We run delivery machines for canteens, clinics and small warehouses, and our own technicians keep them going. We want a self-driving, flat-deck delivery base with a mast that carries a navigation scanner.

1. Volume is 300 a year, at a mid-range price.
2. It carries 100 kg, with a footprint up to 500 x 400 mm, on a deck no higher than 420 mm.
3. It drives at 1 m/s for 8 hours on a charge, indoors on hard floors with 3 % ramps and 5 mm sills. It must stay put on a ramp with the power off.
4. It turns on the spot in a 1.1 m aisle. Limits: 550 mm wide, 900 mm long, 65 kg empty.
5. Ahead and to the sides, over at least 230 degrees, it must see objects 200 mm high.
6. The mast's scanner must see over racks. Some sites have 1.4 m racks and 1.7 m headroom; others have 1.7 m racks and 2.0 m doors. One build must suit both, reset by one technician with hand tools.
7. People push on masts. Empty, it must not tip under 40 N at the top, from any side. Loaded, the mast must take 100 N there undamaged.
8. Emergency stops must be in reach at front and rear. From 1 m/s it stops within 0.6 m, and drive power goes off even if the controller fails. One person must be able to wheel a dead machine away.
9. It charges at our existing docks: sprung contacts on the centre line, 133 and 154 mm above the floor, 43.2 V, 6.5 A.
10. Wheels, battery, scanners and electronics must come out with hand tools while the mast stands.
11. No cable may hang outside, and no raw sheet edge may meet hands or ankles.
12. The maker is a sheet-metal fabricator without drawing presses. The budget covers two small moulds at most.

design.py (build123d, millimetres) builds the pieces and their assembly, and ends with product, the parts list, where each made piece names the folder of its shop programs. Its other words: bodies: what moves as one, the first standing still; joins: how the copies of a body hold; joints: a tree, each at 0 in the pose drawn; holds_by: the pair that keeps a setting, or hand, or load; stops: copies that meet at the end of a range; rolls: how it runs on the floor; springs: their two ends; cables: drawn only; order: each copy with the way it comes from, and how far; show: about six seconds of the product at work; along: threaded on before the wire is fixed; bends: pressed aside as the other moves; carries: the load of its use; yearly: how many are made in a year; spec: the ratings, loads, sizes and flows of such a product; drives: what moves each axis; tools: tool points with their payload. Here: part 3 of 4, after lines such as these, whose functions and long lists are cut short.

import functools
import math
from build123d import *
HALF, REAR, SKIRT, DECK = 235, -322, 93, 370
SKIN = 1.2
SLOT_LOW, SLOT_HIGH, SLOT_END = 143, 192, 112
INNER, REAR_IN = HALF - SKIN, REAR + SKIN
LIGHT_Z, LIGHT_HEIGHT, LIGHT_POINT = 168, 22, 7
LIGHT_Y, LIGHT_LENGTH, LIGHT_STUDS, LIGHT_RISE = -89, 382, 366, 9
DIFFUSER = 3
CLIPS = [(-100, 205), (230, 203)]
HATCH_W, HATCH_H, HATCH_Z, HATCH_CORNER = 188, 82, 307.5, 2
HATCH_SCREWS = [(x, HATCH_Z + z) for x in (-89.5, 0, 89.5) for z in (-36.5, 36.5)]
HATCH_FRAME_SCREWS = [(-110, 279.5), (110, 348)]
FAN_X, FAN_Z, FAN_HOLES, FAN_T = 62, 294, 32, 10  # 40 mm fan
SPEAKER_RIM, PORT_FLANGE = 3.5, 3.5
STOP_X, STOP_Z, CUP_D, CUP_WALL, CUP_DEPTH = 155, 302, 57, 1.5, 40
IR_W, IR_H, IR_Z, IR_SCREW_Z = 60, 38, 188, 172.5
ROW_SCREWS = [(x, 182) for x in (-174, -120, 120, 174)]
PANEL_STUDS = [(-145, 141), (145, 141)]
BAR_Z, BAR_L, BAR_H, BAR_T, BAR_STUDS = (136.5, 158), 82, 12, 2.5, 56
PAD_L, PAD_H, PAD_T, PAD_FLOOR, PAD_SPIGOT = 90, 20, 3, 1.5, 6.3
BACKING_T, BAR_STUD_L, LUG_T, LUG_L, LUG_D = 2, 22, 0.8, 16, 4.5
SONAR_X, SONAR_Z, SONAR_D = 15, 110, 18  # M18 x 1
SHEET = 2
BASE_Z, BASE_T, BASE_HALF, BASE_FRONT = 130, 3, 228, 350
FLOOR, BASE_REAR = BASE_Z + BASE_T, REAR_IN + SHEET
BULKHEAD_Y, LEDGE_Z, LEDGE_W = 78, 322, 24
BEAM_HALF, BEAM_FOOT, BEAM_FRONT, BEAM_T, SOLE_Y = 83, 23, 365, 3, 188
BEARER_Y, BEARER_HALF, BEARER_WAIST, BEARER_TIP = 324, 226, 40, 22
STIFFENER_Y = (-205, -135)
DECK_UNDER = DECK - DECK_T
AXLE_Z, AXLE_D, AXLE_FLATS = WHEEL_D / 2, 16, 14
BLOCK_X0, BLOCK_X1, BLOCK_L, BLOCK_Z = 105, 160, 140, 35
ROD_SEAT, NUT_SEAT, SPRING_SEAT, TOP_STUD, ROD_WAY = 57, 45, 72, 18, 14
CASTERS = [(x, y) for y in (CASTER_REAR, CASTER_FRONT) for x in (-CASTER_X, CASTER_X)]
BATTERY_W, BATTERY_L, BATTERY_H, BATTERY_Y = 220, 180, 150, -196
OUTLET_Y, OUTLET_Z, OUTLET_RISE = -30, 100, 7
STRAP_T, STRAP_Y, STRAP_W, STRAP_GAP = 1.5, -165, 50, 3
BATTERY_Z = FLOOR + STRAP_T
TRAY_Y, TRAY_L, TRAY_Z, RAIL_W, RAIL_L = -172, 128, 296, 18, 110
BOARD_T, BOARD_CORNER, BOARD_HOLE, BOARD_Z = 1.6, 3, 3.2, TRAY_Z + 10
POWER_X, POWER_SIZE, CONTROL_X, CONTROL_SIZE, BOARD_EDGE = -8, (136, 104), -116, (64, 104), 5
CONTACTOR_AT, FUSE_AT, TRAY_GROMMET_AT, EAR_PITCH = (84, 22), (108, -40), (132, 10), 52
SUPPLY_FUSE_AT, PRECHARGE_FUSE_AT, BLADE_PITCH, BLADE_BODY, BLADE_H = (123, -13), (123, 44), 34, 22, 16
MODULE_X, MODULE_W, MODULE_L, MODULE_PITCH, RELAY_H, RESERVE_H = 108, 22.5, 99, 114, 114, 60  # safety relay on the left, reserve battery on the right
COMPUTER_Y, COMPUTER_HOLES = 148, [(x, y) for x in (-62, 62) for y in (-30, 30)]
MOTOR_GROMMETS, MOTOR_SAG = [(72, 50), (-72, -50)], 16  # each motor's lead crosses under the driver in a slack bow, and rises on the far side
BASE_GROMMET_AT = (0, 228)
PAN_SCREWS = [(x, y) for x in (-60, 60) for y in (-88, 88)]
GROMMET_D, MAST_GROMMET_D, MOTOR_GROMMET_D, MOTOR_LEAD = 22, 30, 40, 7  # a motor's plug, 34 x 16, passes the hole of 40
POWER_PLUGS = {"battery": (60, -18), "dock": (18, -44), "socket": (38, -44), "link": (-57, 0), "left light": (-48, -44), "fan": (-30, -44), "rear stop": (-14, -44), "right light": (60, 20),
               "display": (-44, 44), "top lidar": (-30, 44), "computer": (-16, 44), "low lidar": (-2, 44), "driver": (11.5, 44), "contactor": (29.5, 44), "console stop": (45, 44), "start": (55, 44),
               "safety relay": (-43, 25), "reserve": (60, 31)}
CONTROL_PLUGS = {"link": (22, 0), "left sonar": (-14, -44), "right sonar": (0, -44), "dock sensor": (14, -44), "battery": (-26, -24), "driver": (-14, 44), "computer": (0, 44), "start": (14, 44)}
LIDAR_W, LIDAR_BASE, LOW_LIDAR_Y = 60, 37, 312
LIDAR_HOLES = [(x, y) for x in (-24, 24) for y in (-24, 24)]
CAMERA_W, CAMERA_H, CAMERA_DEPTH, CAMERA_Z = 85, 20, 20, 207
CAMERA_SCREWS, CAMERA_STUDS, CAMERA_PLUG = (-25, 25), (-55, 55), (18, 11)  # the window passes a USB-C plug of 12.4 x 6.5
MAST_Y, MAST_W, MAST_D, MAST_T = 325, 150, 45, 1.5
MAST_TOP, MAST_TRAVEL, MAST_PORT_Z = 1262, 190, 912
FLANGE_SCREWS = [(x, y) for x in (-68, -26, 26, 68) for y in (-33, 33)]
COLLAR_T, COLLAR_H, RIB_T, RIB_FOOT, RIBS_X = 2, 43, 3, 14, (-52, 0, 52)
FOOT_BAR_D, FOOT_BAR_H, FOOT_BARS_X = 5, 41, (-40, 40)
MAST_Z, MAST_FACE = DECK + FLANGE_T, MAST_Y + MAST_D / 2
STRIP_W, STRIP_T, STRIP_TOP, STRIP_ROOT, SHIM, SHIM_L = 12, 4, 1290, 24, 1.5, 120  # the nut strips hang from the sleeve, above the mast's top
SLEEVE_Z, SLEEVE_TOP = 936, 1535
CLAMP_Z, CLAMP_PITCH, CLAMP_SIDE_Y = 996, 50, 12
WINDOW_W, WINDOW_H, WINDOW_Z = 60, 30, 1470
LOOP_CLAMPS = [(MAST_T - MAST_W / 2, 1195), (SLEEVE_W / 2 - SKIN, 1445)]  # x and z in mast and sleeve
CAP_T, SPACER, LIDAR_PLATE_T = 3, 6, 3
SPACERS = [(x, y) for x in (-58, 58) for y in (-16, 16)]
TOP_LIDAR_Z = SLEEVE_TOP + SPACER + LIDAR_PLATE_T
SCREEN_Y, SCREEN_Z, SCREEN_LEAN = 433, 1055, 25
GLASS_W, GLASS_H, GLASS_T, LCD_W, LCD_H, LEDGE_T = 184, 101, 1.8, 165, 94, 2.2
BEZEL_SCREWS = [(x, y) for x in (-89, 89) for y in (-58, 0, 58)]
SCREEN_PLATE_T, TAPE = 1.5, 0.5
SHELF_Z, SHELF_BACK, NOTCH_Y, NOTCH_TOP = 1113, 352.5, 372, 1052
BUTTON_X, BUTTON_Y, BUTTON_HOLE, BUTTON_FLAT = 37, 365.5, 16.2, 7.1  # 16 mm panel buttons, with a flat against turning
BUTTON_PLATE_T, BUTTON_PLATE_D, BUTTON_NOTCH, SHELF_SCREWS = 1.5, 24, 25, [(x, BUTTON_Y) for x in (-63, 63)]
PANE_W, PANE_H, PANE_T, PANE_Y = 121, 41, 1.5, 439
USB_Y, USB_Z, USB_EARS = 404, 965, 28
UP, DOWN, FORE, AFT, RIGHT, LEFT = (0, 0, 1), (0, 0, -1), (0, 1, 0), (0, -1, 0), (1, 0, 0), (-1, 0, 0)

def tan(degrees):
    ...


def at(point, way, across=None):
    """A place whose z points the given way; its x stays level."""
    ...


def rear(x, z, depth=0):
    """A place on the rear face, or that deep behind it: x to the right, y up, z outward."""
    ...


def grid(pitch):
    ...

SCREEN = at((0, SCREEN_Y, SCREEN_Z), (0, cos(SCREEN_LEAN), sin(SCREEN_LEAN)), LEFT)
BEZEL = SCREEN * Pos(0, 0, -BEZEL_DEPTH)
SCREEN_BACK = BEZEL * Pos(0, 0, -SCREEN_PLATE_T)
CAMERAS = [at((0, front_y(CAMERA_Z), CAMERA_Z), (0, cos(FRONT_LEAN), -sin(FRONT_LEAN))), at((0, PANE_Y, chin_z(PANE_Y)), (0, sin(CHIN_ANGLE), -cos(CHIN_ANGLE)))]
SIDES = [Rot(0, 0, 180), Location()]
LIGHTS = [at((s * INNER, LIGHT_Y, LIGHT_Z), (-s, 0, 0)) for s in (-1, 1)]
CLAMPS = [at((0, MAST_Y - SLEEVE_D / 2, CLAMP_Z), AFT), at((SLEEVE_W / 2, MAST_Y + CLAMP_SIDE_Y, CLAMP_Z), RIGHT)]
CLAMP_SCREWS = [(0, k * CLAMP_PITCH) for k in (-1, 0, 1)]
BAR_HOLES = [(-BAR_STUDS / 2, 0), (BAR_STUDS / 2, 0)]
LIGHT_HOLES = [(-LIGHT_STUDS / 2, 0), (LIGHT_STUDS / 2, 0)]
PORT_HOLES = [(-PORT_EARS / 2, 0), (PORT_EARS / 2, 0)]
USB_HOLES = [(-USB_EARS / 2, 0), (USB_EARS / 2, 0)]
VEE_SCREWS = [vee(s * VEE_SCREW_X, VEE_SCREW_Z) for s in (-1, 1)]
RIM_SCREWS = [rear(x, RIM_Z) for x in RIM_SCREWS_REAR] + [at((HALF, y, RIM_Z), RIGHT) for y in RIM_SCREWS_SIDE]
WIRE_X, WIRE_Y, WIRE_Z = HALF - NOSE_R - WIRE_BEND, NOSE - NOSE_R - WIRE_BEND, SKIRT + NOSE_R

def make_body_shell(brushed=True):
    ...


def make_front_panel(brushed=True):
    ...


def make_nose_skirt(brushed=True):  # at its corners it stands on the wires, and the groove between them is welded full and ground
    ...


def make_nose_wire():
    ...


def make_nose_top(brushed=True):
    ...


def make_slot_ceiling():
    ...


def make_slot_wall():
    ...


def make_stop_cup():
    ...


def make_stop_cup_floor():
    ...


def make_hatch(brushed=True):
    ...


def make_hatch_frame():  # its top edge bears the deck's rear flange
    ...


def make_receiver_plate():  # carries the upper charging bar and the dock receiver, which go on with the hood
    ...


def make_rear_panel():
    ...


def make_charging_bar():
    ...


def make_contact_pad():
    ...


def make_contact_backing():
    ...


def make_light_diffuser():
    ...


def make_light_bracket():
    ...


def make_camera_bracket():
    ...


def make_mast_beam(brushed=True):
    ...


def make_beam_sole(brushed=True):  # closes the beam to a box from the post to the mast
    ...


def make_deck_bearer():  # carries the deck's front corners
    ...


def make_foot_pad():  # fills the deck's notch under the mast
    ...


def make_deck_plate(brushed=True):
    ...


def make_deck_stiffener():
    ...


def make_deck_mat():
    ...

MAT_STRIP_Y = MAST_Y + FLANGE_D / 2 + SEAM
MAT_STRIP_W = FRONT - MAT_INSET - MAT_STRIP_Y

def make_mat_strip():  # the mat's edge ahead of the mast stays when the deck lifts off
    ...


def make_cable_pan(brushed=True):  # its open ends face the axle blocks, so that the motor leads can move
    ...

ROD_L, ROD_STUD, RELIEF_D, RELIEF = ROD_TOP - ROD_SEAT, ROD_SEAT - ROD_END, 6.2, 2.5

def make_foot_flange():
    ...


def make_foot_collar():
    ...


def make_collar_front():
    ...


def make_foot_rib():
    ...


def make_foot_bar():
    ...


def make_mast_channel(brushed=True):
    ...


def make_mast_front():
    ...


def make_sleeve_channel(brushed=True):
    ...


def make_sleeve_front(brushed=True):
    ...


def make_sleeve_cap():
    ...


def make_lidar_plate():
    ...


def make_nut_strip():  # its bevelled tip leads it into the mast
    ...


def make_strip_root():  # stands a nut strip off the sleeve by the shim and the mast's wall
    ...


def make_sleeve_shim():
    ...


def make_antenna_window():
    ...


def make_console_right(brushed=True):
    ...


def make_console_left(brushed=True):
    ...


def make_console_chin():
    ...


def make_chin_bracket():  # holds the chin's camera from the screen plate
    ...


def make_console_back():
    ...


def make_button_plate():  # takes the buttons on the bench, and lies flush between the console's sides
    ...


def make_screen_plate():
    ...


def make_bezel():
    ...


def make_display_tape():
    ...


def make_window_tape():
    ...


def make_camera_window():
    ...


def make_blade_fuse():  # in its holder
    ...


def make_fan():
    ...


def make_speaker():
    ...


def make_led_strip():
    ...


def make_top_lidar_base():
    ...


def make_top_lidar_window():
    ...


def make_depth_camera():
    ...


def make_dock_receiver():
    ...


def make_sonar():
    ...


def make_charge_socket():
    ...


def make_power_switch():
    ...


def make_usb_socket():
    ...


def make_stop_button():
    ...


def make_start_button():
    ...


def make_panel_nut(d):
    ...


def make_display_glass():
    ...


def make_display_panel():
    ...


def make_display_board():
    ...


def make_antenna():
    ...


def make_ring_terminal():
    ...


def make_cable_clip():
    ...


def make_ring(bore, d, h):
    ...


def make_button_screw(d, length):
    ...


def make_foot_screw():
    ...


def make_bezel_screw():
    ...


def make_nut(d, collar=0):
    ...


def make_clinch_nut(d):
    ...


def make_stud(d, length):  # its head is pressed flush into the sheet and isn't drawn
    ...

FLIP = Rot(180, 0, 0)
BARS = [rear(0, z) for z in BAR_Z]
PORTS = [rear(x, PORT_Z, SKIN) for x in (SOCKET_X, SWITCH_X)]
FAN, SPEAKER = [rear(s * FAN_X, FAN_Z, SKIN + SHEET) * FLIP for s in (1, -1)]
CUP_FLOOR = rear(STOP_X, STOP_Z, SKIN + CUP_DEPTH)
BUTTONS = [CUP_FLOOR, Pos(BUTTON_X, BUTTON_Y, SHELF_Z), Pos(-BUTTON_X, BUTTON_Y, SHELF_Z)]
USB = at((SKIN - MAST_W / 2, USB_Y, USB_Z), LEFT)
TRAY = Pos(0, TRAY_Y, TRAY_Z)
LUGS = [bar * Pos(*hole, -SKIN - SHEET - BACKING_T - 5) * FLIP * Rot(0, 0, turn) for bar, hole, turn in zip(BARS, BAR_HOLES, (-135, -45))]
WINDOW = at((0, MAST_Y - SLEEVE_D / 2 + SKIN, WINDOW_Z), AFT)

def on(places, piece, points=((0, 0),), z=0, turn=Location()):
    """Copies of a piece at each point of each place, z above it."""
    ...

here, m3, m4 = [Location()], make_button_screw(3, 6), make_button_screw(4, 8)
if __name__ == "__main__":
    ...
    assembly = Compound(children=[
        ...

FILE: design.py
        TRAY * Pos(*PRECHARGE_FUSE_AT, SHEET) * make_blade_fuse(),  # Precharge fuse-1
        PORTS[0] * make_charge_socket(),  # Charge socket-1
        PORTS[1] * make_power_switch(),  # Power switch-1
        Location() * make_rear_panel(),  # Rear panel-1
        *on([rear(0, SONAR_Z)], make_sonar(), [(-SONAR_X, 0), (SONAR_X, 0)]),  # Ultrasonic sensor
        *on([rear(0, SONAR_Z)], make_panel_nut(SONAR_D), [(-SONAR_X, 0), (SONAR_X, 0)], -SKIN, FLIP),  # Sensor nut
        *on(BARS, make_contact_pad()),  # Contact pad
        *on(BARS, make_charging_bar(), z=PAD_FLOOR),  # Charging bar
        *on(BARS, make_stud(4, BAR_STUD_L), BAR_HOLES, PAD_FLOOR + BAR_T, FLIP),  # Contact stud
        *on(BARS, make_contact_backing(), z=-SKIN - SHEET, turn=FLIP),  # Contact backing
        *on(BARS, make_nut(4, 1.8), BAR_HOLES, -SKIN - SHEET - BACKING_T, FLIP),  # Contact nut
        *on(LUGS, make_ring_terminal()),  # Ring terminal
        *on(LUGS, make_nut(4, 1.8), z=LUG_T),  # Contact nut
        rear(0, IR_Z, SKIN) * make_dock_receiver(),  # Dock receiver-1
        Location() * make_body_shell(),  # Body shell-1
        Location() * make_receiver_plate(),  # Receiver plate-1
        Location() * make_front_panel(),  # Front panel-1
        Location() * make_nose_skirt(),  # Nose skirt-1
        *[Pos(s * WIRE_X, WIRE_Y, WIRE_Z) * Rot(0, 0, turn) * make_nose_wire() for s, turn in ((-1, 90), (1, 0))],  # Nose wire
        Pos(0, 0, SLOT_LOW) * make_nose_top(),  # Nose top-1
        Pos(0, 0, SLOT_HIGH) * make_slot_ceiling(),  # Slot ceiling-1
        Location() * make_slot_wall(),  # Slot wall-1
        CUP_FLOOR * make_stop_cup(),  # Stop cup-1
        CUP_FLOOR * Pos(0, 0, -SKIN) * make_stop_cup_floor(),  # Stop cup floor-1
        *on([rear(*p) for p in PANEL_STUDS], make_stud(3, 10), turn=FLIP),  # Stud M3
        *on(LIGHTS, make_stud(3, 10), LIGHT_HOLES, -SKIN),  # Stud M3
        *on(CAMERAS[:1], make_stud(3, 10), [(x, 0) for x in CAMERA_STUDS], 0, FLIP),  # Stud M3
        *on(PORTS, make_stud(3, 10), PORT_HOLES, 0, FLIP),  # Stud M3
        *on([SPEAKER], make_stud(3, 10), grid(FAN_HOLES), -SHEET),  # Stud M3
        *on([FAN], make_stud(3, 18), grid(FAN_HOLES), -SHEET),  # Fan stud
        *on([rear(*p) for p in PANEL_STUDS], make_nut(3, 1.6), z=-SKIN - SHEET, turn=FLIP),  # Nut M3
        *on(LIGHTS, make_nut(3, 1.6), LIGHT_HOLES, DIFFUSER + SKIN),  # Nut M3
        *on(CAMERAS[:1], make_nut(3, 1.6), [(x, 0) for x in CAMERA_STUDS], -2 * SKIN, FLIP),  # Nut M3
        *on(PORTS, make_nut(3, 1.6), PORT_HOLES, -SHEET - PORT_FLANGE, FLIP),  # Nut M3
        *on([SPEAKER], make_nut(3, 1.6), grid(FAN_HOLES), SPEAKER_RIM),  # Nut M3
        *on([FAN], make_nut(3, 1.6), grid(FAN_HOLES), FAN_T),  # Nut M3
        *on(LIGHTS, make_light_diffuser()),  # Light diffuser
        *on(LIGHTS, make_light_bracket(), z=DIFFUSER),  # Light bracket
        *on(LIGHTS, make_led_strip(), z=DIFFUSER + LIGHT_RISE),  # LED strip
        *on(CAMERAS, make_depth_camera()),  # Depth camera
        CAMERAS[0] * Pos(0, 0, -SKIN) * FLIP * make_camera_bracket(),  # Camera bracket-1
        Location() * make_chin_bracket(),  # Chin bracket-1
        *on([at((INNER, y, z), LEFT) for y, z in CLIPS], make_cable_clip()),  # Cable clip
        rear(0, HATCH_Z, SKIN + SHEET) * make_hatch_frame(),  # Hatch frame-1
        FAN * make_fan(),  # Fan-1
        SPEAKER * make_speaker(),  # Speaker-1
        rear(0, HATCH_Z, SKIN) * make_hatch(),  # Hatch-1
        *on([rear(*p) for p in HATCH_FRAME_SCREWS] + [at((HALF, y, z), RIGHT) for y, z in CLIPS], m3),  # Cover screw
        *on([rear(*p) for p in ROW_SCREWS] + VEE_SCREWS, m3),  # Cover screw
        *on([rear(0, IR_SCREW_Z, SKIN), *RIM_SCREWS, *(rear(*p) for p in HATCH_SCREWS)], m3),  # Cover screw
        *on([USB], m3, USB_HOLES, SKIN),  # Cover screw
        *on(here, m3, SHELF_SCREWS, SHELF_Z),  # Cover screw
        *on(BUTTONS[:2], make_stop_button()),  # Emergency stop button
        BUTTONS[2] * make_start_button(),  # Start button-1
        *on(BUTTONS[:1], make_panel_nut(16), z=-SKIN, turn=FLIP),  # Panel nut
        *on(BUTTONS[1:], make_panel_nut(16), z=-BUTTON_PLATE_T, turn=FLIP),  # Panel nut
        Pos(0, 0, LEDGE_Z) * make_mast_beam(),  # Mast beam-1
        Pos(0, 0, LEDGE_Z) * make_beam_sole(),  # Beam sole-1
        Pos(0, BEARER_Y, LEDGE_Z) * make_deck_bearer(),  # Deck bearer-1
        Pos(0, MAST_Y, DECK_UNDER) * make_foot_pad(),  # Foot pad-1

        Pos(0, MAT_STRIP_Y + MAT_STRIP_W / 2, DECK) * make_mat_strip(),  # Mat strip-1
        Pos(0, 0, DECK) * make_deck_plate(),  # Deck plate-1
        *on(here, make_deck_stiffener(), [(0, y) for y in STIFFENER_Y], DECK_UNDER, FLIP),  # Deck stiffener
        Pos(0, 0, DECK) * make_deck_mat(),  # Deck mat-1
        Pos(0, MAST_Y, DECK) * make_foot_flange(),  # Foot flange-1
        Pos(0, MAST_Y, MAST_Z) * make_foot_collar(),  # Foot collar-1
        Pos(0, MAST_Y, MAST_Z) * make_collar_front(),  # Collar front-1
        *on([Pos(0, MAST_Y) * side for side in SIDES], make_foot_rib(), [(x, MAST_D / 2 + COLLAR_T) for x in RIBS_X], MAST_Z),  # Foot rib
        *on([Pos(0, MAST_Y) * side for side in SIDES], make_foot_bar(), [(x, MAST_D / 2 + COLLAR_T) for x in FOOT_BARS_X], MAST_Z),  # Foot bar
        *on([Pos(0, MAST_Y)], make_foot_screw(), FLANGE_SCREWS, MAST_Z),  # Foot screw, thread lock
        Pos(0, MAST_Y, MAST_Z) * make_mast_channel(),  # Mast channel-1
        Pos(0, MAST_Y, MAST_Z) * make_mast_front(),  # Mast front-1
        Location() * make_console_left(),  # Console left-1
        Location() * make_console_right(),  # Console right-1
        Location() * make_console_chin(),  # Console chin-1
        Location() * make_console_back(),  # Console back-1
        Pos(0, 0, SHELF_Z) * make_button_plate(),  # Button plate-1
        SCREEN_BACK * make_screen_plate(),  # Screen plate-1
        BEZEL * make_bezel(),  # Bezel-1
        *on([SCREEN_BACK], make_bezel_screw(), BEZEL_SCREWS, 0, FLIP),  # Bezel screw
        SCREEN * Pos(0, 0, -GLASS_T - TAPE) * make_display_tape(),  # Display tape-1
        SCREEN * make_display_glass(),  # Display glass-1
        SCREEN * make_display_panel(),  # Display panel-1
        SCREEN * make_display_board(),  # Display board-1
        CAMERAS[1] * make_window_tape(),  # Window tape-1
        CAMERAS[1] * Pos(0, 0, TAPE) * make_camera_window(),  # Camera window-1
        USB * make_usb_socket(),  # USB socket-1
        Pos(0, MAST_Y, SLEEVE_Z) * make_sleeve_channel(),  # Sleeve channel-1
        Pos(0, MAST_Y, SLEEVE_Z) * make_sleeve_front(),  # Sleeve front-1
        Pos(0, MAST_Y, SLEEVE_TOP) * make_sleeve_cap(),  # Sleeve cap-1
        *on(CLAMPS, make_sleeve_shim(), z=-SKIN),  # Sleeve shim
        *on(CLAMPS, make_strip_root(), [(0, STRIP_TOP - STRIP_ROOT / 2 - CLAMP_Z)], -SKIN),  # Strip root
        *on(CLAMPS, make_nut_strip(), z=-SKIN - SHIM - MAST_T),  # Nut strip
        *on(CLAMPS, make_clinch_nut(4), CLAMP_SCREWS, -SKIN - SHIM - MAST_T - STRIP_T, FLIP),  # Clinch nut M4
        *on(CLAMPS, make_button_screw(4, 12), CLAMP_SCREWS),  # Clamp screw
        WINDOW * make_antenna_window(),  # Antenna window-1
        *on([WINDOW], make_antenna(), [(-15, 0), (15, 0)], -PANE_T),  # Antenna
        *on([Pos(0, MAST_Y)], make_ring(4.3, 8, SPACER), SPACERS, SLEEVE_TOP),  # Lidar spacer
        Pos(0, MAST_Y, SLEEVE_TOP + SPACER) * make_lidar_plate(),  # Lidar plate-1
        *on([Pos(0, MAST_Y)], make_button_screw(4, 16), SPACERS, TOP_LIDAR_Z),  # Lidar plate screw
        Pos(0, MAST_Y, TOP_LIDAR_Z) * make_top_lidar_base(),  # Top lidar-1
        Pos(0, MAST_Y, TOP_LIDAR_Z + LIDAR_BASE) * make_top_lidar_window(),  # Top lidar window-1
        Pos(0, 0, BASE_Z) * FLIP * make_cable_pan(),  # Cable pan-1
        *on(here, make_clinch_nut(4), PAN_SCREWS, FLOOR),  # Clinch nut M4
        *on(here, m4, PAN_SCREWS, BASE_Z - STRAP_T, FLIP),  # Screw M4
    ])


def n(name, first, last=None):
    return [f"{name}-{k}" for k in range(first, (last or first) + 1)]


def one(*names):
    return [f"{name}-1" for name in names]


def way(place, sign=1):
    return [round(sign * v, 4) for v in Plane(place).z_dir]


def put(copies, source=None, travel=40):
    return {"put": copies, "from": list(source), "travel": travel} if source else {"put": copies}


def carry(copies, *moves):
    return {"put": copies, "path": [[round(v * far, 2) for v in toward] for toward, far in moves]}


def group(name, *steps):
    return {"group": name, "steps": list(steps)}


def joined(kind, base, copies):
    return [[copy, base, kind] for copy in copies]


def made(name, material, finish, **more):
    return {name: {"folder": name.lower().replace(" ", "_"), "material": material, "finish": finish, **more}}


def unit(name, finish, grams, material="ABS", **more):
    return {"bought": name, "finish": finish, "grams": grams, "material": material, **more}


def thread(d, points, z0, z1, male=False, pitch=None):
    return [{"male": male, "d": d, "pitch": pitch or {3: 0.5, 4: 0.7, 6: 1, 8: 1.25}[d], "from": [x, y, z0], "to": [x, y, z1]} for x, y in points]


WHITE, BLACK, STEEL, ALUMINIUM, LIGHT_SHEET = "#e6e6e6 paint", "#1b1b1b plastic", "mild steel S235", "aluminium 6061-T6", "aluminium 5052-H32"
HUB_MOTOR = "brushless servo hub motor, tyre 165 x 46 on a 5.5 inch rim, 36 V 200 W, direct drive, 6 N m rated, with Hall sensors, 4096-line encoder and spring-applied brake 6 N m, 12 V 5 W"
CASTER = "spring-loaded swivel castor 100 x 32, double ball race, polyurethane wheel and spring, 80 kg, travel 8 mm at 18 N/mm, preload adjustable from 50 to 200 N"
CASTER_PARTS = ["Caster plate", "Caster fork", "Caster arm", "Caster spring", "Caster wheel"]
TOP_LIDAR = "lidar scanner 905 nm, 270 degrees, 40 m, 12 V 2 W, Ethernet"
DISPLAY = "7 inch touch display 1024 x 600 with its board, picture and touch by USB, 12 V 5 W"
HUB_FIXED = ["Hub motor axle", "Hub motor stator", "Hub motor winding", "Hub motor encoder board", "Hub brake magnet", "Hub brake armature"]
HUB_TURNING = ["Hub motor rotor", "Hub motor back iron", "Hub motor magnets", "Hub motor cover", "Hub brake lining", "Tyre"]
HANDS = [(1, "left", -1), (2, "right", 1)]
CORNERS = [(k + 1, name, Vector(*CASTERS[k])) for k, name in enumerate(("rear left", "rear right", "front left", "front right"))]
SCREEN_OUT, CHIN_IN, CAMERA_IN = way(SCREEN), way(CAMERAS[1], -1), way(CAMERAS[0], -1)
INTO_CHIN = [(CHIN_IN, 40), (UP, 40), (SCREEN_OUT, 120)]


def pair(name, k):
    return n(name, 2 * k - 1, 2 * k)


def hub(k, names, ring):
    return [f"{name}-{k}" for name in names] + pair(f"Hub bearing {ring} ring", k)


def drive_steps(k, hand, s):
    return [
        put(n("Guide housing", k), UP, 260), put(n("Housing screw, thread lock", 4 * k - 3, 4 * k), UP), put(n("Bump buffer", k) + n("Load buffer", k), DOWN),
        put(pair("Ball bushing", k), UP, 90), put(pair("Bushing spacer", k), UP, 60), put(pair("Ball bushing", k + 2), UP), put(pair("Guide cap", k), UP), put(n("Screw M4", 17 + 4 * k, 20 + 4 * k), UP),
        group(f"{hand} drive", put(n("Axle block", k)), put(hub(k, HUB_FIXED, "inner") + hub(k, HUB_TURNING, "outer"), (s, 0, 0), 80), put(n("Axle cap", k), UP),
              put(n("Axle screw, thread lock", 4 * k - 3, 4 * k), UP), put(pair("Guide rod", k), UP, 70), put(pair("Suspension spring", k), UP, 180)),
        put([f"@{hand} drive"], DOWN, 150), put(pair("Locknut", k), DOWN), put(pair("Droop washer", k), UP), put(pair("Locknut", k + 2), UP)]


def light_steps(k, hand, s):
    inward = (-s, 0, 0)
    return [put(n("Light diffuser", k), inward),
            group(f"{hand} light", put(n("Light bracket", k)), put(n("LED strip", k), (s, 0, 0))), put([f"@{hand} light"], inward), put(pair("Nut M3", k + 1), inward)]


def camera_group(k, bracket, inward):
    return group(f"camera {k}", put(n("Depth camera", k)), put([bracket], inward), put(pair("Screw M3", 6 + k), inward))


def swivels(end, angle):
    return {f"{end} {hand} swivel": angle for _, hand, _ in HANDS}


def arms(end, angle):
    return {f"{end} {hand} arm": angle for _, hand, _ in HANDS}


def spot(place, *point):
    return tuple((place * Pos(*point)).position)


def strip_steps(k):
    strip, inward = f"Nut strip-{k}", way(CLAMPS[k - 1], -1)
    return [put(n("Strip root", k), inward), group(strip, put([strip]), put(PRESSED[strip], inward)), put([f"@{strip}"], inward)]


def bar_steps(k):
    return [group(f"contact {k}", put(n("Charging bar", k)), put(pair("Contact stud", k), AFT), put(n("Contact pad", k), FORE)), put([f"@contact {k}"], AFT),
            put(n("Contact backing", k), FORE, 20), put(pair("Contact nut", k), FORE, 18), put(n("Ring terminal", k), FORE, 14), put(n("Contact nut", 4 + k), FORE, 14)]


WELDS = {  # MIG stitches on the frame and foot, spot welds on stiffeners, rails, receiver plate and foot pad, TIG seams ground flush on hood, mast, sleeve and console
    "Base plate": one("Left wall", "Right wall", "Front post", "Rear plate") + n("Bulkhead", 1, 2) + n("Base rib", 1, 4), "Front post": one("Post cap"),
    "Left wall": one("Front post", "Rear plate") + n("Bulkhead", 1, 2) + n("Tray rail", 1), "Right wall": one("Front post", "Rear plate") + n("Bulkhead", 1, 2) + n("Tray rail", 2),
    "Mast beam": one("Deck bearer", "Foot pad", "Beam sole"), "Beam sole": one("Deck bearer"),
    "Body shell": one("Front panel", "Nose skirt", "Slot wall", "Slot ceiling", "Stop cup", "Receiver plate"), "Stop cup": one("Stop cup floor"),
    "Slot wall": one("Slot ceiling", "Nose top"), "Nose skirt": one("Nose top") + n("Nose wire", 1, 2), "Front panel": one("Slot ceiling"), "Deck plate": n("Deck stiffener", 1, 2),
    "Mast channel": one("Mast front", "Foot flange", "Foot collar", "Console left", "Console right"), "Mast front": one("Collar front", "Console chin"),
    "Foot flange": one("Foot collar", "Collar front") + n("Foot rib", 1, 6), "Foot collar": one("Collar front") + n("Foot rib", 1, 3) + n("Foot bar", 1, 2),
    "Collar front": n("Foot rib", 4, 6) + n("Foot bar", 3, 4),
    "Console left": one("Console back", "Console chin", "Screen plate"), "Console right": one("Console back", "Console chin", "Screen plate"), "Console back": one("Screen plate"),
    "Sleeve channel": one("Sleeve front", "Sleeve cap") + n("Strip root", 1, 2), "Sleeve front": one("Sleeve cap")}
STRIP_WELDS = {f"Strip root-{k}": n("Nut strip", k) for k in (1, 2)}  # TIG with 5356 wire, as the whole sleeve; they bear only the strip's weight, far under half the yield
PRESSED = {  # nuts, studs and standoffs are self-clinching, held by the sheet that flows into their groove
    "Base plate-1": n("Clinch nut M6", 1, 24) + n("Clinch nut M5", 1, 4) + n("Clinch nut M4", 9, 16) + n("Clinch nut M4", 25, 28) + n("Clinch nut M4", 35, 38), "Mast beam-1": n("Clinch nut M5", 9, 16),
    "Bulkhead-1": ["Clinch nut M5-5", "Clinch nut M5-7"], "Bulkhead-2": ["Clinch nut M5-6", "Clinch nut M5-8"], "Front post-1": n("Clinch nut M3", 5, 6),
    "Electronics tray-1": n("Standoff", 1, 8) + n("Clinch nut M4", 1, 4) + n("Clinch nut M4", 21, 24), "Tray rail-1": n("Clinch nut M4", 5, 6), "Tray rail-2": n("Clinch nut M4", 7, 8),
    "Rear plate-1": n("Clinch nut M3", 1, 4) + n("Stud M3", 9, 12), "Hatch frame-1": n("Clinch nut M3", 7, 14) + n("Stud M3", 13, 16) + n("Fan stud", 1, 4),
    "Deck plate-1": n("Clinch nut M3", 15, 18), "Sleeve cap-1": n("Clinch nut M4", 17, 20), "Chin bracket-1": n("Clinch nut M3", 19, 20), "Console back-1": n("Clinch nut M3", 21, 22),
    "Rear panel-1": n("Stud M3", 1, 2), "Body shell-1": n("Stud M3", 3, 6), "Front panel-1": n("Stud M3", 7, 8), **{f"Charging bar-{k}": pair("Contact stud", k) for k in (1, 2)},
    "Nut strip-1": n("Clinch nut M4", 29, 31), "Nut strip-2": n("Clinch nut M4", 32, 34)}
GROMMETS = {"Base plate-1": one("Base grommet") + n("Motor grommet", 1, 2), "Electronics tray-1": one("Tray grommet"), "Mast beam-1": one("Mast grommet")}
BONDED = {  # self-adhesive, but for the antenna window, the sleeve shims and the mat strip, which are glued
    "Deck plate-1": one("Deck mat"), "Battery strap-1": n("Battery pad", 1, 2), "Window tape-1": one("Console chin", "Camera window"), "Display tape-1": one("Bezel", "Display glass"),
    "Display panel-1": one("Display glass", "Display board"),  # the display's maker screws its board to the panel's back
    "Foot pad-1": one("Mat strip"), "Mast channel-1": n("Loop clamp", 1), "Sleeve channel-1": one("Antenna window") + n("Loop clamp", 2) + n("Sleeve shim", 1, 2),
    "Antenna window-1": n("Antenna", 1, 2), **{f"Light bracket-{k}": n("LED strip", k) for k in (1, 2)}}

ORDER = [
    put(one("Base plate")), put(n("Clinch nut M6", 1, 16) + n("Clinch nut M4", 13, 16) + n("Clinch nut M4", 35, 38), UP, 10),
    put(n("Clinch nut M6", 17, 24) + n("Clinch nut M5", 1, 4) + n("Clinch nut M4", 9, 12) + n("Clinch nut M4", 25, 28), DOWN, 10),
    *[group(copy, put([copy]), put(PRESSED[copy], DOWN, 200)) for copy in ("Bulkhead-1", "Bulkhead-2", "Tray rail-1", "Tray rail-2")],
    group("post", put(one("Front post")), *[put(n("Clinch nut M3", 4 + k), way(VEE_SCREWS[k - 1], -1)) for k, _, _ in HANDS], put(one("Post cap"), UP)),
    group("rear plate", put(one("Rear plate")), put(n("Clinch nut M3", 1, 4), FORE), put(n("Stud M3", 9, 12), AFT)),
    put(n("Base rib", 1, 4), DOWN), put(["@post"], UP), put(one("Left wall", "Right wall"), UP, 240), put(["@Bulkhead-1"], UP, 240), put(["@Bulkhead-2"], UP, 240), put(["@rear plate"], AFT),
    put(["@Tray rail-1"], UP, 100), put(["@Tray rail-2"], UP, 100),
    *[put([f"{part}-{k}" for part in CASTER_PARTS], DOWN) for k, _, _ in CORNERS], put(n("Caster screw, thread lock", 1, 16), DOWN, 20),
    *[step for side in HANDS for step in drive_steps(*side)],
    put(n("Motor grommet", 1, 2) + one("Base grommet"), UP, 20),
    put(one("Servo driver", "Navigation computer", "Safety relay", "Reserve battery"), UP, 240), put(n("Screw M4", 1, 4) + n("Screw M4", 33, 36), UP, 50), put(n("Screw M4", 5, 8), DOWN),
    group("low scanner", put(one("Lidar bracket")), put(one("Low lidar"), UP), put(n("Screw M3", 1, 4), DOWN)), put(["@low scanner"], DOWN, 80), put(n("Screw M4", 9, 12), DOWN),
    put(one("Cable pan"), DOWN, 120), put(n("Screw M4", 37, 40), DOWN),
    put(one("Charge socket", "Power switch"), FORE), put(n("Nut M3", 9, 12), FORE),
    group("rear panel", put(one("Rear panel")), put(n("Stud M3", 1, 2), AFT), put(n("Ultrasonic sensor", 1, 2), AFT), put(n("Sensor nut", 1, 2), FORE)),
    put(["@rear panel"], AFT), put(n("Nut M3", 1, 2), FORE),
    *bar_steps(1),
    put(one("Battery tray"), UP, 240), put(one("Battery"), UP, 240),
    group("strap", put(one("Battery strap")), put(n("Battery pad", 1, 2), DOWN, 160)), put(["@strap"], UP, 240), put(n("Screw M5, thread lock", 1, 4), UP),
    group("tray", put(one("Electronics tray")), put(PRESSED["Electronics tray-1"], DOWN),
          put(one("Power board", "Control board", "Contactor", "Main fuse", "Supply fuse", "Precharge fuse", "Tray grommet"), UP),
          put(n("Screw M3", 5, 12) + n("Screw M4", 13, 16) + n("Screw M4", 29, 32), UP)),
    put(["@tray"], UP, 90), put(n("Screw M4", 17, 20), UP, 90),
    group("hood", put(one("Body shell")), put(n("Stud M3", 3, 4), LEFT), put(n("Stud M3", 5, 6), RIGHT), put(one("Receiver plate"), FORE),
          group("cup", put(one("Stop cup")), put(one("Stop cup floor"), FORE)), put(["@cup"], FORE), put(one("Slot wall"), FORE, 280), put(one("Slot ceiling"), FORE, 260),
          group("front", put(one("Front panel")), put(n("Stud M3", 7, 8), way(CAMERAS[0]))), put(["@front"], FORE, 80), put(one("Nose top"), FORE, 260),
          group("nose", put(one("Nose skirt")), put(n("Nose wire", 1, 2), DOWN)), put(["@nose"], FORE, 280),
          *[step for side in HANDS for step in light_steps(*side)],
          camera_group(1, "Camera bracket-1", CAMERA_IN), put(["@camera 1"], CAMERA_IN), put(n("Nut M3", 7, 8), CAMERA_IN),
          *bar_steps(2), put(one("Dock receiver"), FORE), put(n("Cover screw", 11), AFT),
          put(n("Cable clip", 1, 2), LEFT), put(n("Cover screw", 3, 4), RIGHT),
          group("vent", put(one("Hatch frame")), put(n("Clinch nut M3", 7, 14), FORE), put(n("Stud M3", 13, 16) + n("Fan stud", 1, 4), AFT),
                put(one("Fan", "Speaker"), FORE), put(n("Nut M3", 13, 20), FORE)),
          put(["@vent"], FORE), put(n("Cover screw", 1, 2), AFT),
          put(n("Emergency stop button", 1), AFT, 80), put(n("Panel nut", 1), FORE)),
    put(["@hood"], UP, 300), put(n("Cover screw", 5, 8), AFT), *[put(n("Cover screw", 8 + k), way(VEE_SCREWS[k - 1])) for k, _, _ in HANDS],
    put(n("Hood shim", 1, 2), UP, 200),
    group("beam", put(one("Mast beam")), put(n("Clinch nut M5", 9, 16), DOWN), put(one("Deck bearer"), FORE, 60), put(one("Beam sole"), DOWN), put(one("Foot pad"), UP),
          put(one("Mast grommet", "Mat strip"), UP)),
    put(["@beam"], UP, 100), put(n("Screw M5, thread lock", 5, 10), UP, 60),
    group("mast", put(one("Mast channel")), put(one("Mast front"), FORE), put(one("Foot flange"), DOWN), put(one("Foot collar"), AFT, 60), put(one("Collar front"), FORE),
          put(n("Foot rib", 1, 6) + n("Foot bar", 1, 4), UP, 50),
          group("console", put(one("Console back")), put(n("Clinch nut M3", 21, 22), DOWN), put(one("Console left"), LEFT), put(one("Console right"), RIGHT),
                put(one("Console chin"), way(CAMERAS[1])), put(one("Screen plate"), SCREEN_OUT)),
          put(["@console"], FORE)),
    put(["@mast"], UP), put(n("Foot screw, thread lock", 1, 8)[::2], UP), carry(n("Foot screw, thread lock", 1, 8)[1::2], (UP, 30), (FORE, 150)),
    group("chin bracket", put(one("Chin bracket")), put(n("Clinch nut M3", 19, 20), way(SCREEN, -1))), camera_group(2, "@chin bracket", CHIN_IN),
    carry(["@camera 2"], *INTO_CHIN), put(n("Screw M3", 21, 22), SCREEN_OUT),
    put(one("Window tape"), way(CAMERAS[1])), put(one("Camera window"), way(CAMERAS[1])),
    carry(one("USB socket"), (UP, 25), (RIGHT, 40), (UP, 45), (SCREEN_OUT, 100)), put(n("Cover screw", 22, 23), LEFT),
    group("buttons", put(one("Button plate")), put(n("Emergency stop button", 2) + one("Start button"), UP), put(n("Panel nut", 2, 3), DOWN)),
    put(["@buttons"], UP), put(n("Cover screw", 24, 25), UP),
    group("screen", put(one("Bezel")), put(one("Display tape"), SCREEN_OUT), put(one("Display glass", "Display panel", "Display board"), SCREEN_OUT)),
    put(["@screen"], SCREEN_OUT), put(n("Bezel screw", 1, 6), way(SCREEN, -1), 15),
    group("sleeve", put(one("Sleeve channel")), *strip_steps(1), *strip_steps(2),
          put(one("Sleeve front"), FORE), group("cap", put(one("Sleeve cap")), put(n("Clinch nut M4", 17, 20), DOWN)), put(["@cap"], UP),
          carry(n("Loop clamp", 2), (LEFT, 50), (UP, 130)),
          group("antennas", put(one("Antenna window")), put(n("Antenna", 1, 2), FORE)), carry(["@antennas"], (FORE, 20), (UP, 120)),
          group("top scanner", put(one("Lidar plate")), put(one("Top lidar", "Top lidar window"), UP), put(n("Screw M3", 17, 20), DOWN)),
          put(n("Lidar spacer", 1, 4), UP), put(["@top scanner"], UP), put(n("Lidar plate screw", 1, 4), UP), put(n("Sleeve shim", 1, 2), DOWN, 130)),
    carry(n("Loop clamp", 1), (RIGHT, 20), (UP, 100)), put(["@sleeve"], UP, 340), put(n("Clamp screw", 1, 3), AFT), put(n("Clamp screw", 4, 6), RIGHT),
    put(one("Hatch"), AFT), put(n("Cover screw", 16, 21), AFT),
    group("deck", put(one("Deck plate")), put(n("Clinch nut M3", 15, 16), FORE), put(n("Clinch nut M3", 17, 18), LEFT), put(n("Deck stiffener", 1, 2), DOWN), put(one("Deck mat"), UP)),
    carry(["@deck"], (UP, 70), (AFT, 200)), put(n("Cover screw", 12, 13), AFT), put(n("Cover screw", 14, 15), RIGHT)]


# ---------------------------------------------------------------- Harness
# The leads end in keyed plugs or crimped lugs and are tied into looms; plugs and ties aren't drawn

RED_LEAD, BLACK_LEAD, GREY_LEAD, BLUE_LEAD, YELLOW_LEAD = "#c0281e plastic", "black rubber", "#8c8c8c plastic", "#2a5fb4 plastic", "#d8b218 plastic"
BEND = 4  # diameters
PLUG_Z, UNDER_RUN, LOW_RUN, MID_RUN, HIGH_RUN = BOARD_Z + BOARD_T + 5, 329, 335, 341, 346
DRIVER_TOP, SOCKETS_Y, SOCKETS_Z = FLOOR + 39, COMPUTER_Y + 27, FLOOR + 42
OUTLET = Vector(BATTERY_W / 2 + OUTLET_RISE, BATTERY_Y + OUTLET_Y, BATTERY_Z + OUTLET_Z)
FUSE, CONTACTOR, TRAY_HOLE = [(TRAY * Pos(*p, SHEET + z)).position for p, z in ((FUSE_AT, 18), (CONTACTOR_AT, 32.5), (TRAY_GROMMET_AT, 0))]
SUPPLY_FUSE, PRECHARGE_FUSE = [(TRAY * Pos(*p, SHEET + BLADE_H)).position for p in (SUPPLY_FUSE_AT, PRECHARGE_FUSE_AT)]
DUCT_Y, LOOP_TOP = REAR + 25, MAST_TOP - 25


def bent(d, corners, body="chassis"):
    """Points and directions along straight runs whose corners are bent round."""
    line = [Vector(p) for p in corners]
    ways = [(b - a).normalized() for a, b in zip(line, line[1:])]
    points = [(line[0], ways[0])]
    for corner, before, after in zip(line[1:], ways, ways[1:]):
        reach = BEND * d * tan(before.get_angle(after) / 2)
        points += [(corner - before * reach, before), (corner + after * reach, after)] if reach > 0.1 else []
    return [[body, [round(v, 1) for v in p], [round(v, 3) for v in toward]] for p, toward in [*points, (line[-1], ways[-1])]]


def lead(d, finish, *corners, before=(), after=()):
    return {"d": d, "finish": finish, "through": [*before, *bent(d, corners), *after]}


def power(plug, z=LOW_RUN, dx=0, dy=0):
    """Up from a plug of the power board."""
    return [(POWER_X + POWER_PLUGS[plug][0] + dx, TRAY_Y + POWER_PLUGS[plug][1] + dy, height) for height in (PLUG_Z, z)]


def control(plug, z=LOW_RUN):
    """Up from a plug of the control board."""
    return [(CONTROL_X + CONTROL_PLUGS[plug][0], TRAY_Y + CONTROL_PLUGS[plug][1], height) for height in (PLUG_Z, z)]


def ahead(start, y):
    """A lead's start, run on level to y."""
    return [*start, (start[-1][0], y, start[-1][2])]


def computer(x, z):
    """Up from a socket of the computer."""
    return [(x, SOCKETS_Y, SOCKETS_Z), (x, SOCKETS_Y, z)]


def outlet(side, dy, x):
    """Out from one of the battery's plugs."""
    return [(side * OUTLET.X, OUTLET.Y + dy, OUTLET.Z), (side * x, OUTLET.Y + dy, OUTLET.Z)]


def to_console(slot, x, y, z=LOW_RUN, row=MAST_Y + 2.5):
    """Along the beam at height z, up the mast in one of the bundle's front rows and out through its port."""
    return [(slot, MAST_Y - 45, z), (slot, row, z), (slot, row, MAST_PORT_Z - 170), (x, row, MAST_PORT_Z - 50), (x, row, MAST_PORT_Z), (x, y, MAST_PORT_Z + 6)]


def to_sleeve(d, finish, start, slot, dy, *end):
    """Up the mast in the bundle's rear row, and between two clamps through a loop that pays out as the sleeve rises."""
    row, y, low = MAST_Y - 3.5, MAST_Y + dy, LOOP_TOP - MAST_TRAVEL - 2 * BEND * d - 20
    fixed, moving = [x - math.copysign(4, x) for x, _ in LOOP_CLAMPS]
    rise = [(slot, MAST_Y - 45, HIGH_RUN), (slot, row, HIGH_RUN), (slot, row, SLEEVE_Z - 20 + 2 * slot), (fixed, y, low + 40), (fixed, y, LOOP_TOP), (-15, y, LOOP_TOP), (-15, y, LOOP_TOP - BEND * d - 2)]
    loop = [(-15, y, low + BEND * d + 2), (-15, y, low), (25, y, low), (25, y, MAST_TOP + 30), (moving, y, WINDOW_Z - 70), (moving, y, WINDOW_Z + 6)]
    return lead(d, finish, *start, *rise, after=bent(d, [*loop, *end], "sleeve"))


def from_button(x):
    return [(x, BUTTON_Y + 26, NOTCH_TOP - 30), (x, BUTTON_Y + 20, NOTCH_TOP + 10), (x, BUTTON_Y, NOTCH_TOP + 16), (x, BUTTON_Y, SHELF_Z - 28)]


def from_display(x):
    return [(x, BUTTON_Y + 26, SCREEN_Z - 60), spot(SCREEN, -x, -22, -38), spot(SCREEN, -x, -22, -GLASS_T - 11 - BOARD_T)]


def motor_cable(hand, s, hole):
    """Its 215 mm between axle and grommet bend on 4.5 diameters or more, from full droop to full bump."""
    axle = [f"{hand} slider", [s * (BLOCK_X0 - 2), 0, AXLE_Z], [-s, 0, 0]]
    bow = ["chassis", [0, 0.4 * hole[1], AXLE_Z - MOTOR_SAG], [-s * 0.94, -s * 0.34, 0]]
    return lead(MOTOR_LEAD, BLACK_LEAD, (*hole, BASE_Z - 2), (*hole, DRIVER_TOP + 34), (-s * 25, 0, DRIVER_TOP + 34), (-s * 25, 0, DRIVER_TOP), before=[axle, bow])


def bar_lead(finish, lug, pin):
    x, bend = lug.position.X, spot(lug, LUG_L + 10, 0, LUG_D / 2)
    return lead(3, finish, spot(lug, LUG_L, 0, LUG_D / 2), bend, (*bend[:2], 192), (x, DUCT_Y, 238), (x, DUCT_Y, LOW_RUN), *power("dock", dx=pin)[::-1])


def sonar_lead(hand, s):
    x, y, z = control(f"{hand} sonar")[0][0], DUCT_Y + 3.5, 240 + 10 * s
    return lead(2.5, GREY_LEAD, (s * SONAR_X, REAR + 18, SONAR_Z), (s * SONAR_X, y, SONAR_Z), (s * SONAR_X, y, z), (x, y, z), (x, y, LOW_RUN), *control(f"{hand} sonar")[::-1])


def light_tail(s, y, z):
    return [(s * (INNER - 10.5), y, LIGHT_Z + 5), (s * (INNER - 10.5), y, z)]


LIDAR_TAIL_Z, LIDAR_HOLE_Y, LIDAR_BACK = BASE_Z - 17, BASE_GROMMET_AT[1], LOW_LIDAR_Y - LIDAR_W / 2
CABLES = [
    # Traction
    lead(4.5, RED_LEAD, *outlet(1, 14, TRAY_HOLE.X + 4), (TRAY_HOLE.X + 4, TRAY_HOLE.Y - 2, OUTLET.Z), (TRAY_HOLE.X + 4, TRAY_HOLE.Y - 2, MID_RUN), (FUSE.X + 12, FUSE.Y, MID_RUN), FUSE + (12, 0, 0)),
    lead(4.5, RED_LEAD, FUSE - (12, 0, 0), FUSE + (-12, 0, 22), CONTACTOR - (0, 14, 0)),
    lead(4.5, RED_LEAD, CONTACTOR + (-4, 10, 0), CONTACTOR + (-24, 10, 0), (60, -62, CONTACTOR.Z), (60, -62, 270), (-8, -50, 255), (-8, -50, DRIVER_TOP)),
    lead(4.5, BLACK_LEAD, *outlet(1, -14, 151), (151, -125, OUTLET.Z), (80, -50, OUTLET.Z), (8, -50, OUTLET.Z), (8, -50, DRIVER_TOP)),
    *[motor_cable(hand, s, MOTOR_GROMMETS[k - 1]) for k, hand, s in HANDS],
    # Supply and charging
    lead(3.8, RED_LEAD, FUSE + (-12, 11, -7), (FUSE.X - 12, SUPPLY_FUSE.Y, FUSE.Z - 7), (SUPPLY_FUSE.X - BLADE_BODY / 2, SUPPLY_FUSE.Y, FUSE.Z - 7)),  # 4 mm2, to the supply fuse
    lead(3, RED_LEAD, SUPPLY_FUSE - (4, 0, 0), (SUPPLY_FUSE.X - 4, SUPPLY_FUSE.Y, HIGH_RUN), *power("battery", HIGH_RUN, dy=-6)[::-1]),
    lead(3.8, RED_LEAD, CONTACTOR + (4, 10, 1.5), (PRECHARGE_FUSE.X - 5, PRECHARGE_FUSE.Y, CONTACTOR.Z + 1.5), PRECHARGE_FUSE - (5, 0, 0)),  # 4 mm2, to the precharge fuse
    lead(2.5, RED_LEAD, PRECHARGE_FUSE + (5, 0, 0), (PRECHARGE_FUSE.X + 5, PRECHARGE_FUSE.Y, HIGH_RUN), *power("contactor", HIGH_RUN, dx=-6)[::-1]),
    lead(3, BLACK_LEAD, *outlet(1, 0, 144), (144, -190, OUTLET.Z + 10), (TRAY_HOLE.X - 3, TRAY_HOLE.Y - 3, 270), (TRAY_HOLE.X - 3, TRAY_HOLE.Y - 3, MID_RUN), *power("battery", MID_RUN, dy=6)[::-1]),
    bar_lead(BLACK_LEAD, LUGS[0], -2), bar_lead(RED_LEAD, LUGS[1], 2),
    lead(4.5, BLACK_LEAD, spot(PORTS[0], 0, 6.5, -11), spot(PORTS[0], 0, 40, -11), (37, DUCT_Y, 240), (37, DUCT_Y, LOW_RUN), *power("socket")[::-1]),
    lead(2.5, GREY_LEAD, spot(PORTS[1], 0, 6.5, -11), spot(PORTS[1], 0, 30, -11), (-135, DUCT_Y, 205), *outlet(-1, -14, 135)[::-1]),
    lead(3.5, GREY_LEAD, *power("link"), *control("link")[::-1]),
    lead(3, BLACK_LEAD, *ahead(power("computer"), 120), *computer(-36, 270)[::-1]),
    # Stop circuit, reset and brake release
    lead(3.6, YELLOW_LEAD, spot(CUP_FLOOR, 0, 0, -28), spot(CUP_FLOOR, 0, 0, -42.5), spot(CUP_FLOOR, 0, HIGH_RUN - STOP_Z, -42.5), (40, -240, HIGH_RUN), *power("rear stop", HIGH_RUN)[::-1]),
    lead(3.6, YELLOW_LEAD, *ahead(power("console stop"), 60), *ahead([(42, 120, LOW_RUN)], 215), *to_console(9.8, BUTTON_X, BUTTON_Y + 26), *from_button(BUTTON_X)),
    lead(6, YELLOW_LEAD, *power("safety relay", HIGH_RUN, dx=-9), (-60, -60, HIGH_RUN), (-70, -40, 310), (-MODULE_X, -20, 285), (-MODULE_X, -20, FLOOR + RELAY_H)),
    lead(3.5, YELLOW_LEAD, CONTACTOR + (-15, -12, -8), CONTACTOR + (-42, -12, 4.5), *power("contactor", dx=3)[::-1]),  # coil and mirror contact
    lead(4.5, YELLOW_LEAD, *ahead(power("driver"), -40), (35, -28, 285), (35, -28, DRIVER_TOP - 8)),  # quick stop, brake supply and both brakes' returns
    lead(3.5, BLACK_LEAD, *ahead(power("reserve", MID_RUN), -45), (70, -20, 305), (MODULE_X, -20, 280), (MODULE_X, -20, FLOOR + RESERVE_H)),
    lead(3, GREY_LEAD, *control("start"), *ahead([(-68, -106, LOW_RUN)], 215), *to_console(-10, 3 - BUTTON_X, BUTTON_Y + 26), *from_button(3 - BUTTON_X)),
    lead(3, YELLOW_LEAD, *ahead(power("start", UNDER_RUN), 60), *ahead([(54, 120, UNDER_RUN)], 215), *to_console(-4, -3 - BUTTON_X, BUTTON_Y + 26, UNDER_RUN, MAST_Y + 7.5), *from_button(-3 - BUTTON_X)),
    # Controller
    lead(2.5, GREY_LEAD, *ahead(control("driver"), -60), (-130, -60, 290), (-35, -28, 255), (-35, -28, DRIVER_TOP - 8)),
    lead(2.5, GREY_LEAD, *outlet(-1, 12, 146), (-146, -244, 265), (-146, -244, LOW_RUN), *control("battery")[::-1]),
    lead(2.5, GREY_LEAD, *ahead(control("computer"), -45), (-100, 20, 270), *computer(-60, 265)[::-1]),
    *[sonar_lead(hand, s) for _, hand, s in HANDS],
    lead(2.5, GREY_LEAD, rear(-20, IR_Z + 23, 11).position, rear(-20, IR_Z + 45, 11).position, (-102, DUCT_Y - 9, 262), (-102, DUCT_Y - 9, LOW_RUN), *control("dock sensor")[::-1]),
    # Lights, fan and speaker
    lead(2.5, BLACK_LEAD, *light_tail(-1, -250, 215), (-175, -250, 260), (-175, -250, HIGH_RUN), (-75, -250, HIGH_RUN), *power("left light", HIGH_RUN)[::-1]),
    lead(2.5, BLACK_LEAD, *light_tail(1, CLIPS[0][0], 186), (INNER - 7.3, CLIPS[0][0], 197), (INNER - 7.3, CLIPS[0][0], 230), (190, -135, 258), (TRAY_HOLE.X, TRAY_HOLE.Y + 5, 262),
         (TRAY_HOLE.X, TRAY_HOLE.Y + 5, HIGH_RUN), *power("right light", HIGH_RUN)[::-1]),
    lead(2, BLACK_LEAD, spot(FAN, 0, -20, 5), spot(FAN, 0, FAN_Z - MID_RUN, 5), (-38, -250, MID_RUN), *power("fan", MID_RUN)[::-1]),
    lead(2, BLACK_LEAD, spot(SPEAKER, 0, 0, 17), spot(SPEAKER, 0, 0, 27), spot(SPEAKER, 0, FAN_Z - MID_RUN, 27), *ahead([(-76, -240, MID_RUN)], 125), *computer(-48, 250)[::-1]),
    # Low lidar and front camera
    lead(3, BLACK_LEAD, *ahead(power("low lidar"), SOLE_Y - 10), (-10, SOLE_Y - 10, 295), (-4, LIDAR_HOLE_Y, 260), (-4, LIDAR_HOLE_Y, LIDAR_TAIL_Z), (-4, LIDAR_BACK, LIDAR_TAIL_Z)),
    lead(4.5, BLUE_LEAD, *computer(-24, 205), (3, LIDAR_HOLE_Y, 205), (3, LIDAR_HOLE_Y, LIDAR_TAIL_Z), (3, LIDAR_BACK, LIDAR_TAIL_Z)),
    lead(4, GREY_LEAD, spot(CAMERAS[0], 0, 0, -CAMERA_DEPTH), spot(CAMERAS[0], 0, 0, -48), (INNER - 8, 300, CLIPS[1][1]), (INNER - 8, 140, CLIPS[1][1]), (200, 20, 245), (90, 20, 245), *computer(60, 245)[::-1]),
    # Console
    lead(3, BLACK_LEAD, *ahead(power("display"), 215), *to_console(-6.7, -25, BUTTON_Y + 26), *from_display(-25)),
    lead(4.5, GREY_LEAD, *computer(24, LOW_RUN), *to_console(5.7, 25, BUTTON_Y + 26), *from_display(25)),
    lead(4, GREY_LEAD, *computer(12, LOW_RUN), *to_console(1.3, 0, BUTTON_Y + 16), (0, BUTTON_Y + 16, 982), spot(CAMERAS[1], 0, 0, -50), spot(CAMERAS[1], 0, 0, -CAMERA_DEPTH)),
    lead(4, GREY_LEAD, *computer(0, LOW_RUN), *to_console(-2.9, -12, BUTTON_Y + 20), (-12, USB_Y, USB_Z), spot(USB, 0, 0, -22)),
    # Top lidar and antennas
    to_sleeve(3, BLACK_LEAD, ahead(power("top lidar", HIGH_RUN), 215), -6, -10, (-3, MAST_Y - 6, WINDOW_Z + 35), (-3, MAST_Y - 6, TOP_LIDAR_Z)),
    to_sleeve(4.5, BLUE_LEAD, computer(-17, HIGH_RUN), -1, -1, (3, MAST_Y, WINDOW_Z + 35), (3, MAST_Y, TOP_LIDAR_Z)),
    *[to_sleeve(1.8, BLACK_LEAD, computer(42 + 6 * s, HIGH_RUN), 5.5 + 1.5 * s, 8 - 2 * s, spot(WINDOW, 15 * s, 0, -32 + 2 * s), spot(WINDOW, 15 * s, 0, -PANE_T - 1)) for s in (-1, 1)]]

product = {
    "name": "Mobile delivery robot with lidar mast",
    "yearly": 300,
    "pieces": {
        **{k: v for name in ("Base plate", "Left wall", "Right wall", "Bulkhead", "Front post", "Rear plate", "Mast beam", "Stop cup", "Tray rail", "Deck bearer", "Foot pad", "Foot flange",
                             "Foot rib", "Base rib", "Post cap", "Beam sole", "Receiver plate", "Foot bar") for k, v in made(name, STEEL, WHITE).items()},

        **{k: v for name in ("Body shell", "Front panel", "Nose skirt", "Nose top", "Slot ceiling", "Slot wall", "Stop cup floor", "Hatch", "Rear panel", "Foot collar", "Collar front",
                             "Mast channel", "Mast front", "Console left", "Console right", "Console chin", "Console back", "Screen plate", "Button plate")
           for k, v in made(name, "steel DC01", WHITE).items()},
        **{k: v for name in ("Deck plate", "Deck stiffener", "Hatch frame", "Sleeve channel", "Sleeve front", "Sleeve cap", "Strip root", "Lidar plate")
           for k, v in made(name, LIGHT_SHEET, WHITE).items()},
        **{k: v for name in ("Camera bracket", "Chin bracket", "Guide cap", "Hood shim") for k, v in made(name, "steel DC01", "zinc steel").items()},
        **{k: v for name in ("Electronics tray", "Battery tray", "Battery strap", "Light bracket") for k, v in made(name, LIGHT_SHEET, "aluminium").items()},
        **{k: v for name in ("Axle block", "Axle cap", "Guide housing") for k, v in made(name, ALUMINIUM, "#1b1b1b anodised").items()},
        **made("Lidar bracket", LIGHT_SHEET, "#1b1b1b paint"), **made("Cable pan", LIGHT_SHEET, "#1b1b1b paint"), **made("Nut strip", ALUMINIUM, WHITE),
        **made("Guide rod", "hardened shaft steel", "blackened steel", threads=thread(8, [(0, 0)], -RELIEF, -ROD_STUD, True) + thread(8, [(0, 0)], ROD_L + RELIEF, ROD_L + TOP_STUD, True)),
        **made("Bushing spacer", ALUMINIUM, "aluminium"), **made("Suspension spring", "spring steel", "blackened steel"),
        **made("Sleeve shim", "ABS", "white plastic"),
        **made("Deck mat", "rubber NBR", "#4b4b4b plastic"), **made("Mat strip", "rubber NBR", "#4b4b4b plastic"),
        **made("Battery pad", "foam", BLACK), **made("Display tape", "foam", BLACK), **made("Window tape", "foam", BLACK),
        **made("Charging bar", "brass C260", "nickel"), **made("Contact pad", "PC-ABS V0", BLACK), **made("Contact backing", "acetal (POM)", BLACK),
        **made("Light diffuser", "acrylic", "#8feaff plastic"), **made("Camera window", "acrylic", "#141414 plastic"), **made("Antenna window", "acrylic", "#8a8a8a plastic"),
        **made("Bezel", "ABS", "#e6e6e6 plastic"), **made("Power board", "FR4", "green plastic"), **made("Control board", "FR4", "green plastic"), **made("Nose wire", STEEL, WHITE),
        "Hub motor axle": unit(HUB_MOTOR, "blackened steel", 200, "steel C45"), "Hub motor stator": unit(HUB_MOTOR, "steel", 850, "electrical steel M400-50A"),
        "Hub motor winding": unit(HUB_MOTOR, "copper", 350, "copper"), "Hub motor encoder board": unit(HUB_MOTOR, "green plastic", 10, "FR4"),
        "Hub bearing inner ring": unit(HUB_MOTOR, "steel", 13, "bearing steel 100Cr6"), "Hub bearing outer ring": unit(HUB_MOTOR, "steel", 26, "bearing steel 100Cr6"),
        "Hub motor magnets": unit(HUB_MOTOR, "chrome", 180, "steel"),
        "Hub motor back iron": unit(HUB_MOTOR, "steel", 245, STEEL),
        "Hub brake magnet": unit(HUB_MOTOR, "zinc steel", 435, "steel"), "Hub brake armature": unit(HUB_MOTOR, "steel", 113, "steel"),
        "Hub brake lining": unit(HUB_MOTOR, "#5a4a3a plastic", 2, "bakelite"),
        "Ball bushing": unit("linear ball bushing LM12UU, 12 x 21 x 30, sealed and greased", "steel", 42, "bearing steel 100Cr6"),
        "Hub motor rotor": unit(HUB_MOTOR, "#262626 paint", 620, "aluminium A380"),
        "Hub motor cover": unit(HUB_MOTOR, "#262626 paint", 130, "aluminium A380"), "Tyre": unit(HUB_MOTOR, "black rubber", 330, "rubber"),
        "Caster plate": unit(CASTER, "#1b1b1b paint", 190, "steel"), "Caster fork": unit(CASTER, "#1b1b1b paint", 240, "steel"),
        "Caster arm": unit(CASTER, "#1b1b1b paint", 210, "steel"), "Caster spring": unit(CASTER, "#222222 plastic", 5, "TPU"),
        "Caster wheel": unit(CASTER, "#222222 plastic", 200, "PA6"),  # a polyurethane tread on a nylon hub
        "Battery": unit("LiFePO4 battery pack 38.4 V 27 Ah with protection board, thermistor, switch input, CAN and recessed handle", "#27508c plastic", 9000),
        "Servo driver": unit("two-channel hub servo driver 24 to 48 V, 15 A rated and 30 A peak a channel, CAN, wired quick-stop input, two brake outputs", "#2a2a2a paint", 430, "aluminium"),
        "Navigation computer": unit("fanless navigation computer 12 V 15 W with two Ethernet ports, USB, serial port, loudspeaker output and Wi-Fi", "aluminium", 550, "aluminium",
                                    threads=thread(4, COMPUTER_HOLES, 0, 8)),
        "Contactor": unit("DC contactor 48 V 60 A with a normally closed mirror contact 30 V 2 A, coil 12 V 2 W", BLACK, 95, "PBT-GF30"), "Main fuse": unit("MIDI fuse 58 V 30 A in its holder", BLACK, 35, "PA6"),
        "Supply fuse": unit("mini blade fuse 58 V 10 A in its holder", BLACK, 15, "PA6"), "Precharge fuse": unit("mini blade fuse 58 V 2 A in its holder", BLACK, 15, "PA6"),
        "Safety relay": unit("safety relay 12 V 2.5 W on a screw foot: two channels with cross-short detection, monitored manual reset, force-guided 6 A outputs, one instant and one off-delayed by 1.3 s",
                             "#d8b218 plastic", 200, "PA6"),
        "Reserve battery": unit("DC UPS 12 V 2 A with LiFePO4 cells of 0.6 Ah, charger, protection board and thermistor", "#27508c plastic", 150),
        "Fan": unit("fan 40 x 10, 12 V 1 W", BLACK, 16, "PBT-GF30"), "Speaker": unit("speaker 40 mm, 4 ohm 3 W", BLACK, 35), "LED strip": unit("LED strip 12 V 3 W, cyan", "white plastic", 8, "FR4"),
        "Low lidar": unit("lidar scanner 905 nm, 270 degrees, 25 m, 12 V 2 W, Ethernet", "#141414 plastic", 170, "PC", threads=thread(3, LIDAR_HOLES, 0, 6)),
        "Top lidar": unit(TOP_LIDAR, "#a8a8a8 paint", 120, "aluminium", threads=thread(3, LIDAR_HOLES, 0, 6)), "Top lidar window": unit(TOP_LIDAR, "#101010 plastic", 40, "PC"),
        "Depth camera": unit("depth camera 79 x 63 degrees, USB 5 V 2 W", "#141414 plastic", 55, "aluminium", threads=thread(3, [(x, 0) for x in CAMERA_SCREWS], -CAMERA_DEPTH, 6 - CAMERA_DEPTH)),
        "Dock receiver": unit("infrared docking sensor 5 V", "#141414 plastic", 25, "PC", threads=thread(3, [(0, IR_SCREW_Z - IR_Z)], -SHEET, -SHEET - 6)),
        "Ultrasonic sensor": unit("ultrasonic range sensor M18 x 1, 5 V", "#222424 plastic", 12, threads=thread(SONAR_D, [(0, 0)], 0, -18, True, 1)),
        "Sensor nut": unit("panel nut M18 x 1", BLACK, 1, "PA6", threads=thread(SONAR_D, [(0, 0)], 0, 3, pitch=1)),
        "Charge socket": unit("XT30 female panel socket 60 V 15 A", BLACK, 10, "PA6"), "Power switch": unit("slide switch 50 V 0.5 A, panel type", BLACK, 8, "PA6"),
        "USB socket": unit("USB-B panel socket", BLACK, 12, "PVC", threads=thread(3, USB_HOLES, 0, -6)),
        "Emergency stop button": unit("emergency stop button 16 mm, latching, two positively opening contacts, 30 V 3 A", "#b5202c plastic", 18, "PC", threads=thread(16, [(0, 0)], 0, -10, True, 1)),
        "Start button": unit("push button 16 mm, two normally open contacts, 30 V 3 A", "#3fb08c plastic", 14, "PC", threads=thread(16, [(0, 0)], 0, -10, True, 1)),
        "Panel nut": unit("panel nut M16 x 1", "zinc steel", 2, "brass", threads=thread(16, [(0, 0)], 0, 3, pitch=1)),
        "Display glass": unit(DISPLAY, "#101010 plastic", 80, "glass"), "Display panel": unit(DISPLAY, "zinc steel", 130, "steel"), "Display board": unit(DISPLAY, "green plastic", 50, "FR4"),
        "Antenna": unit("adhesive Wi-Fi antenna 2.4 and 5 GHz", BLACK, 2, "FR4"),
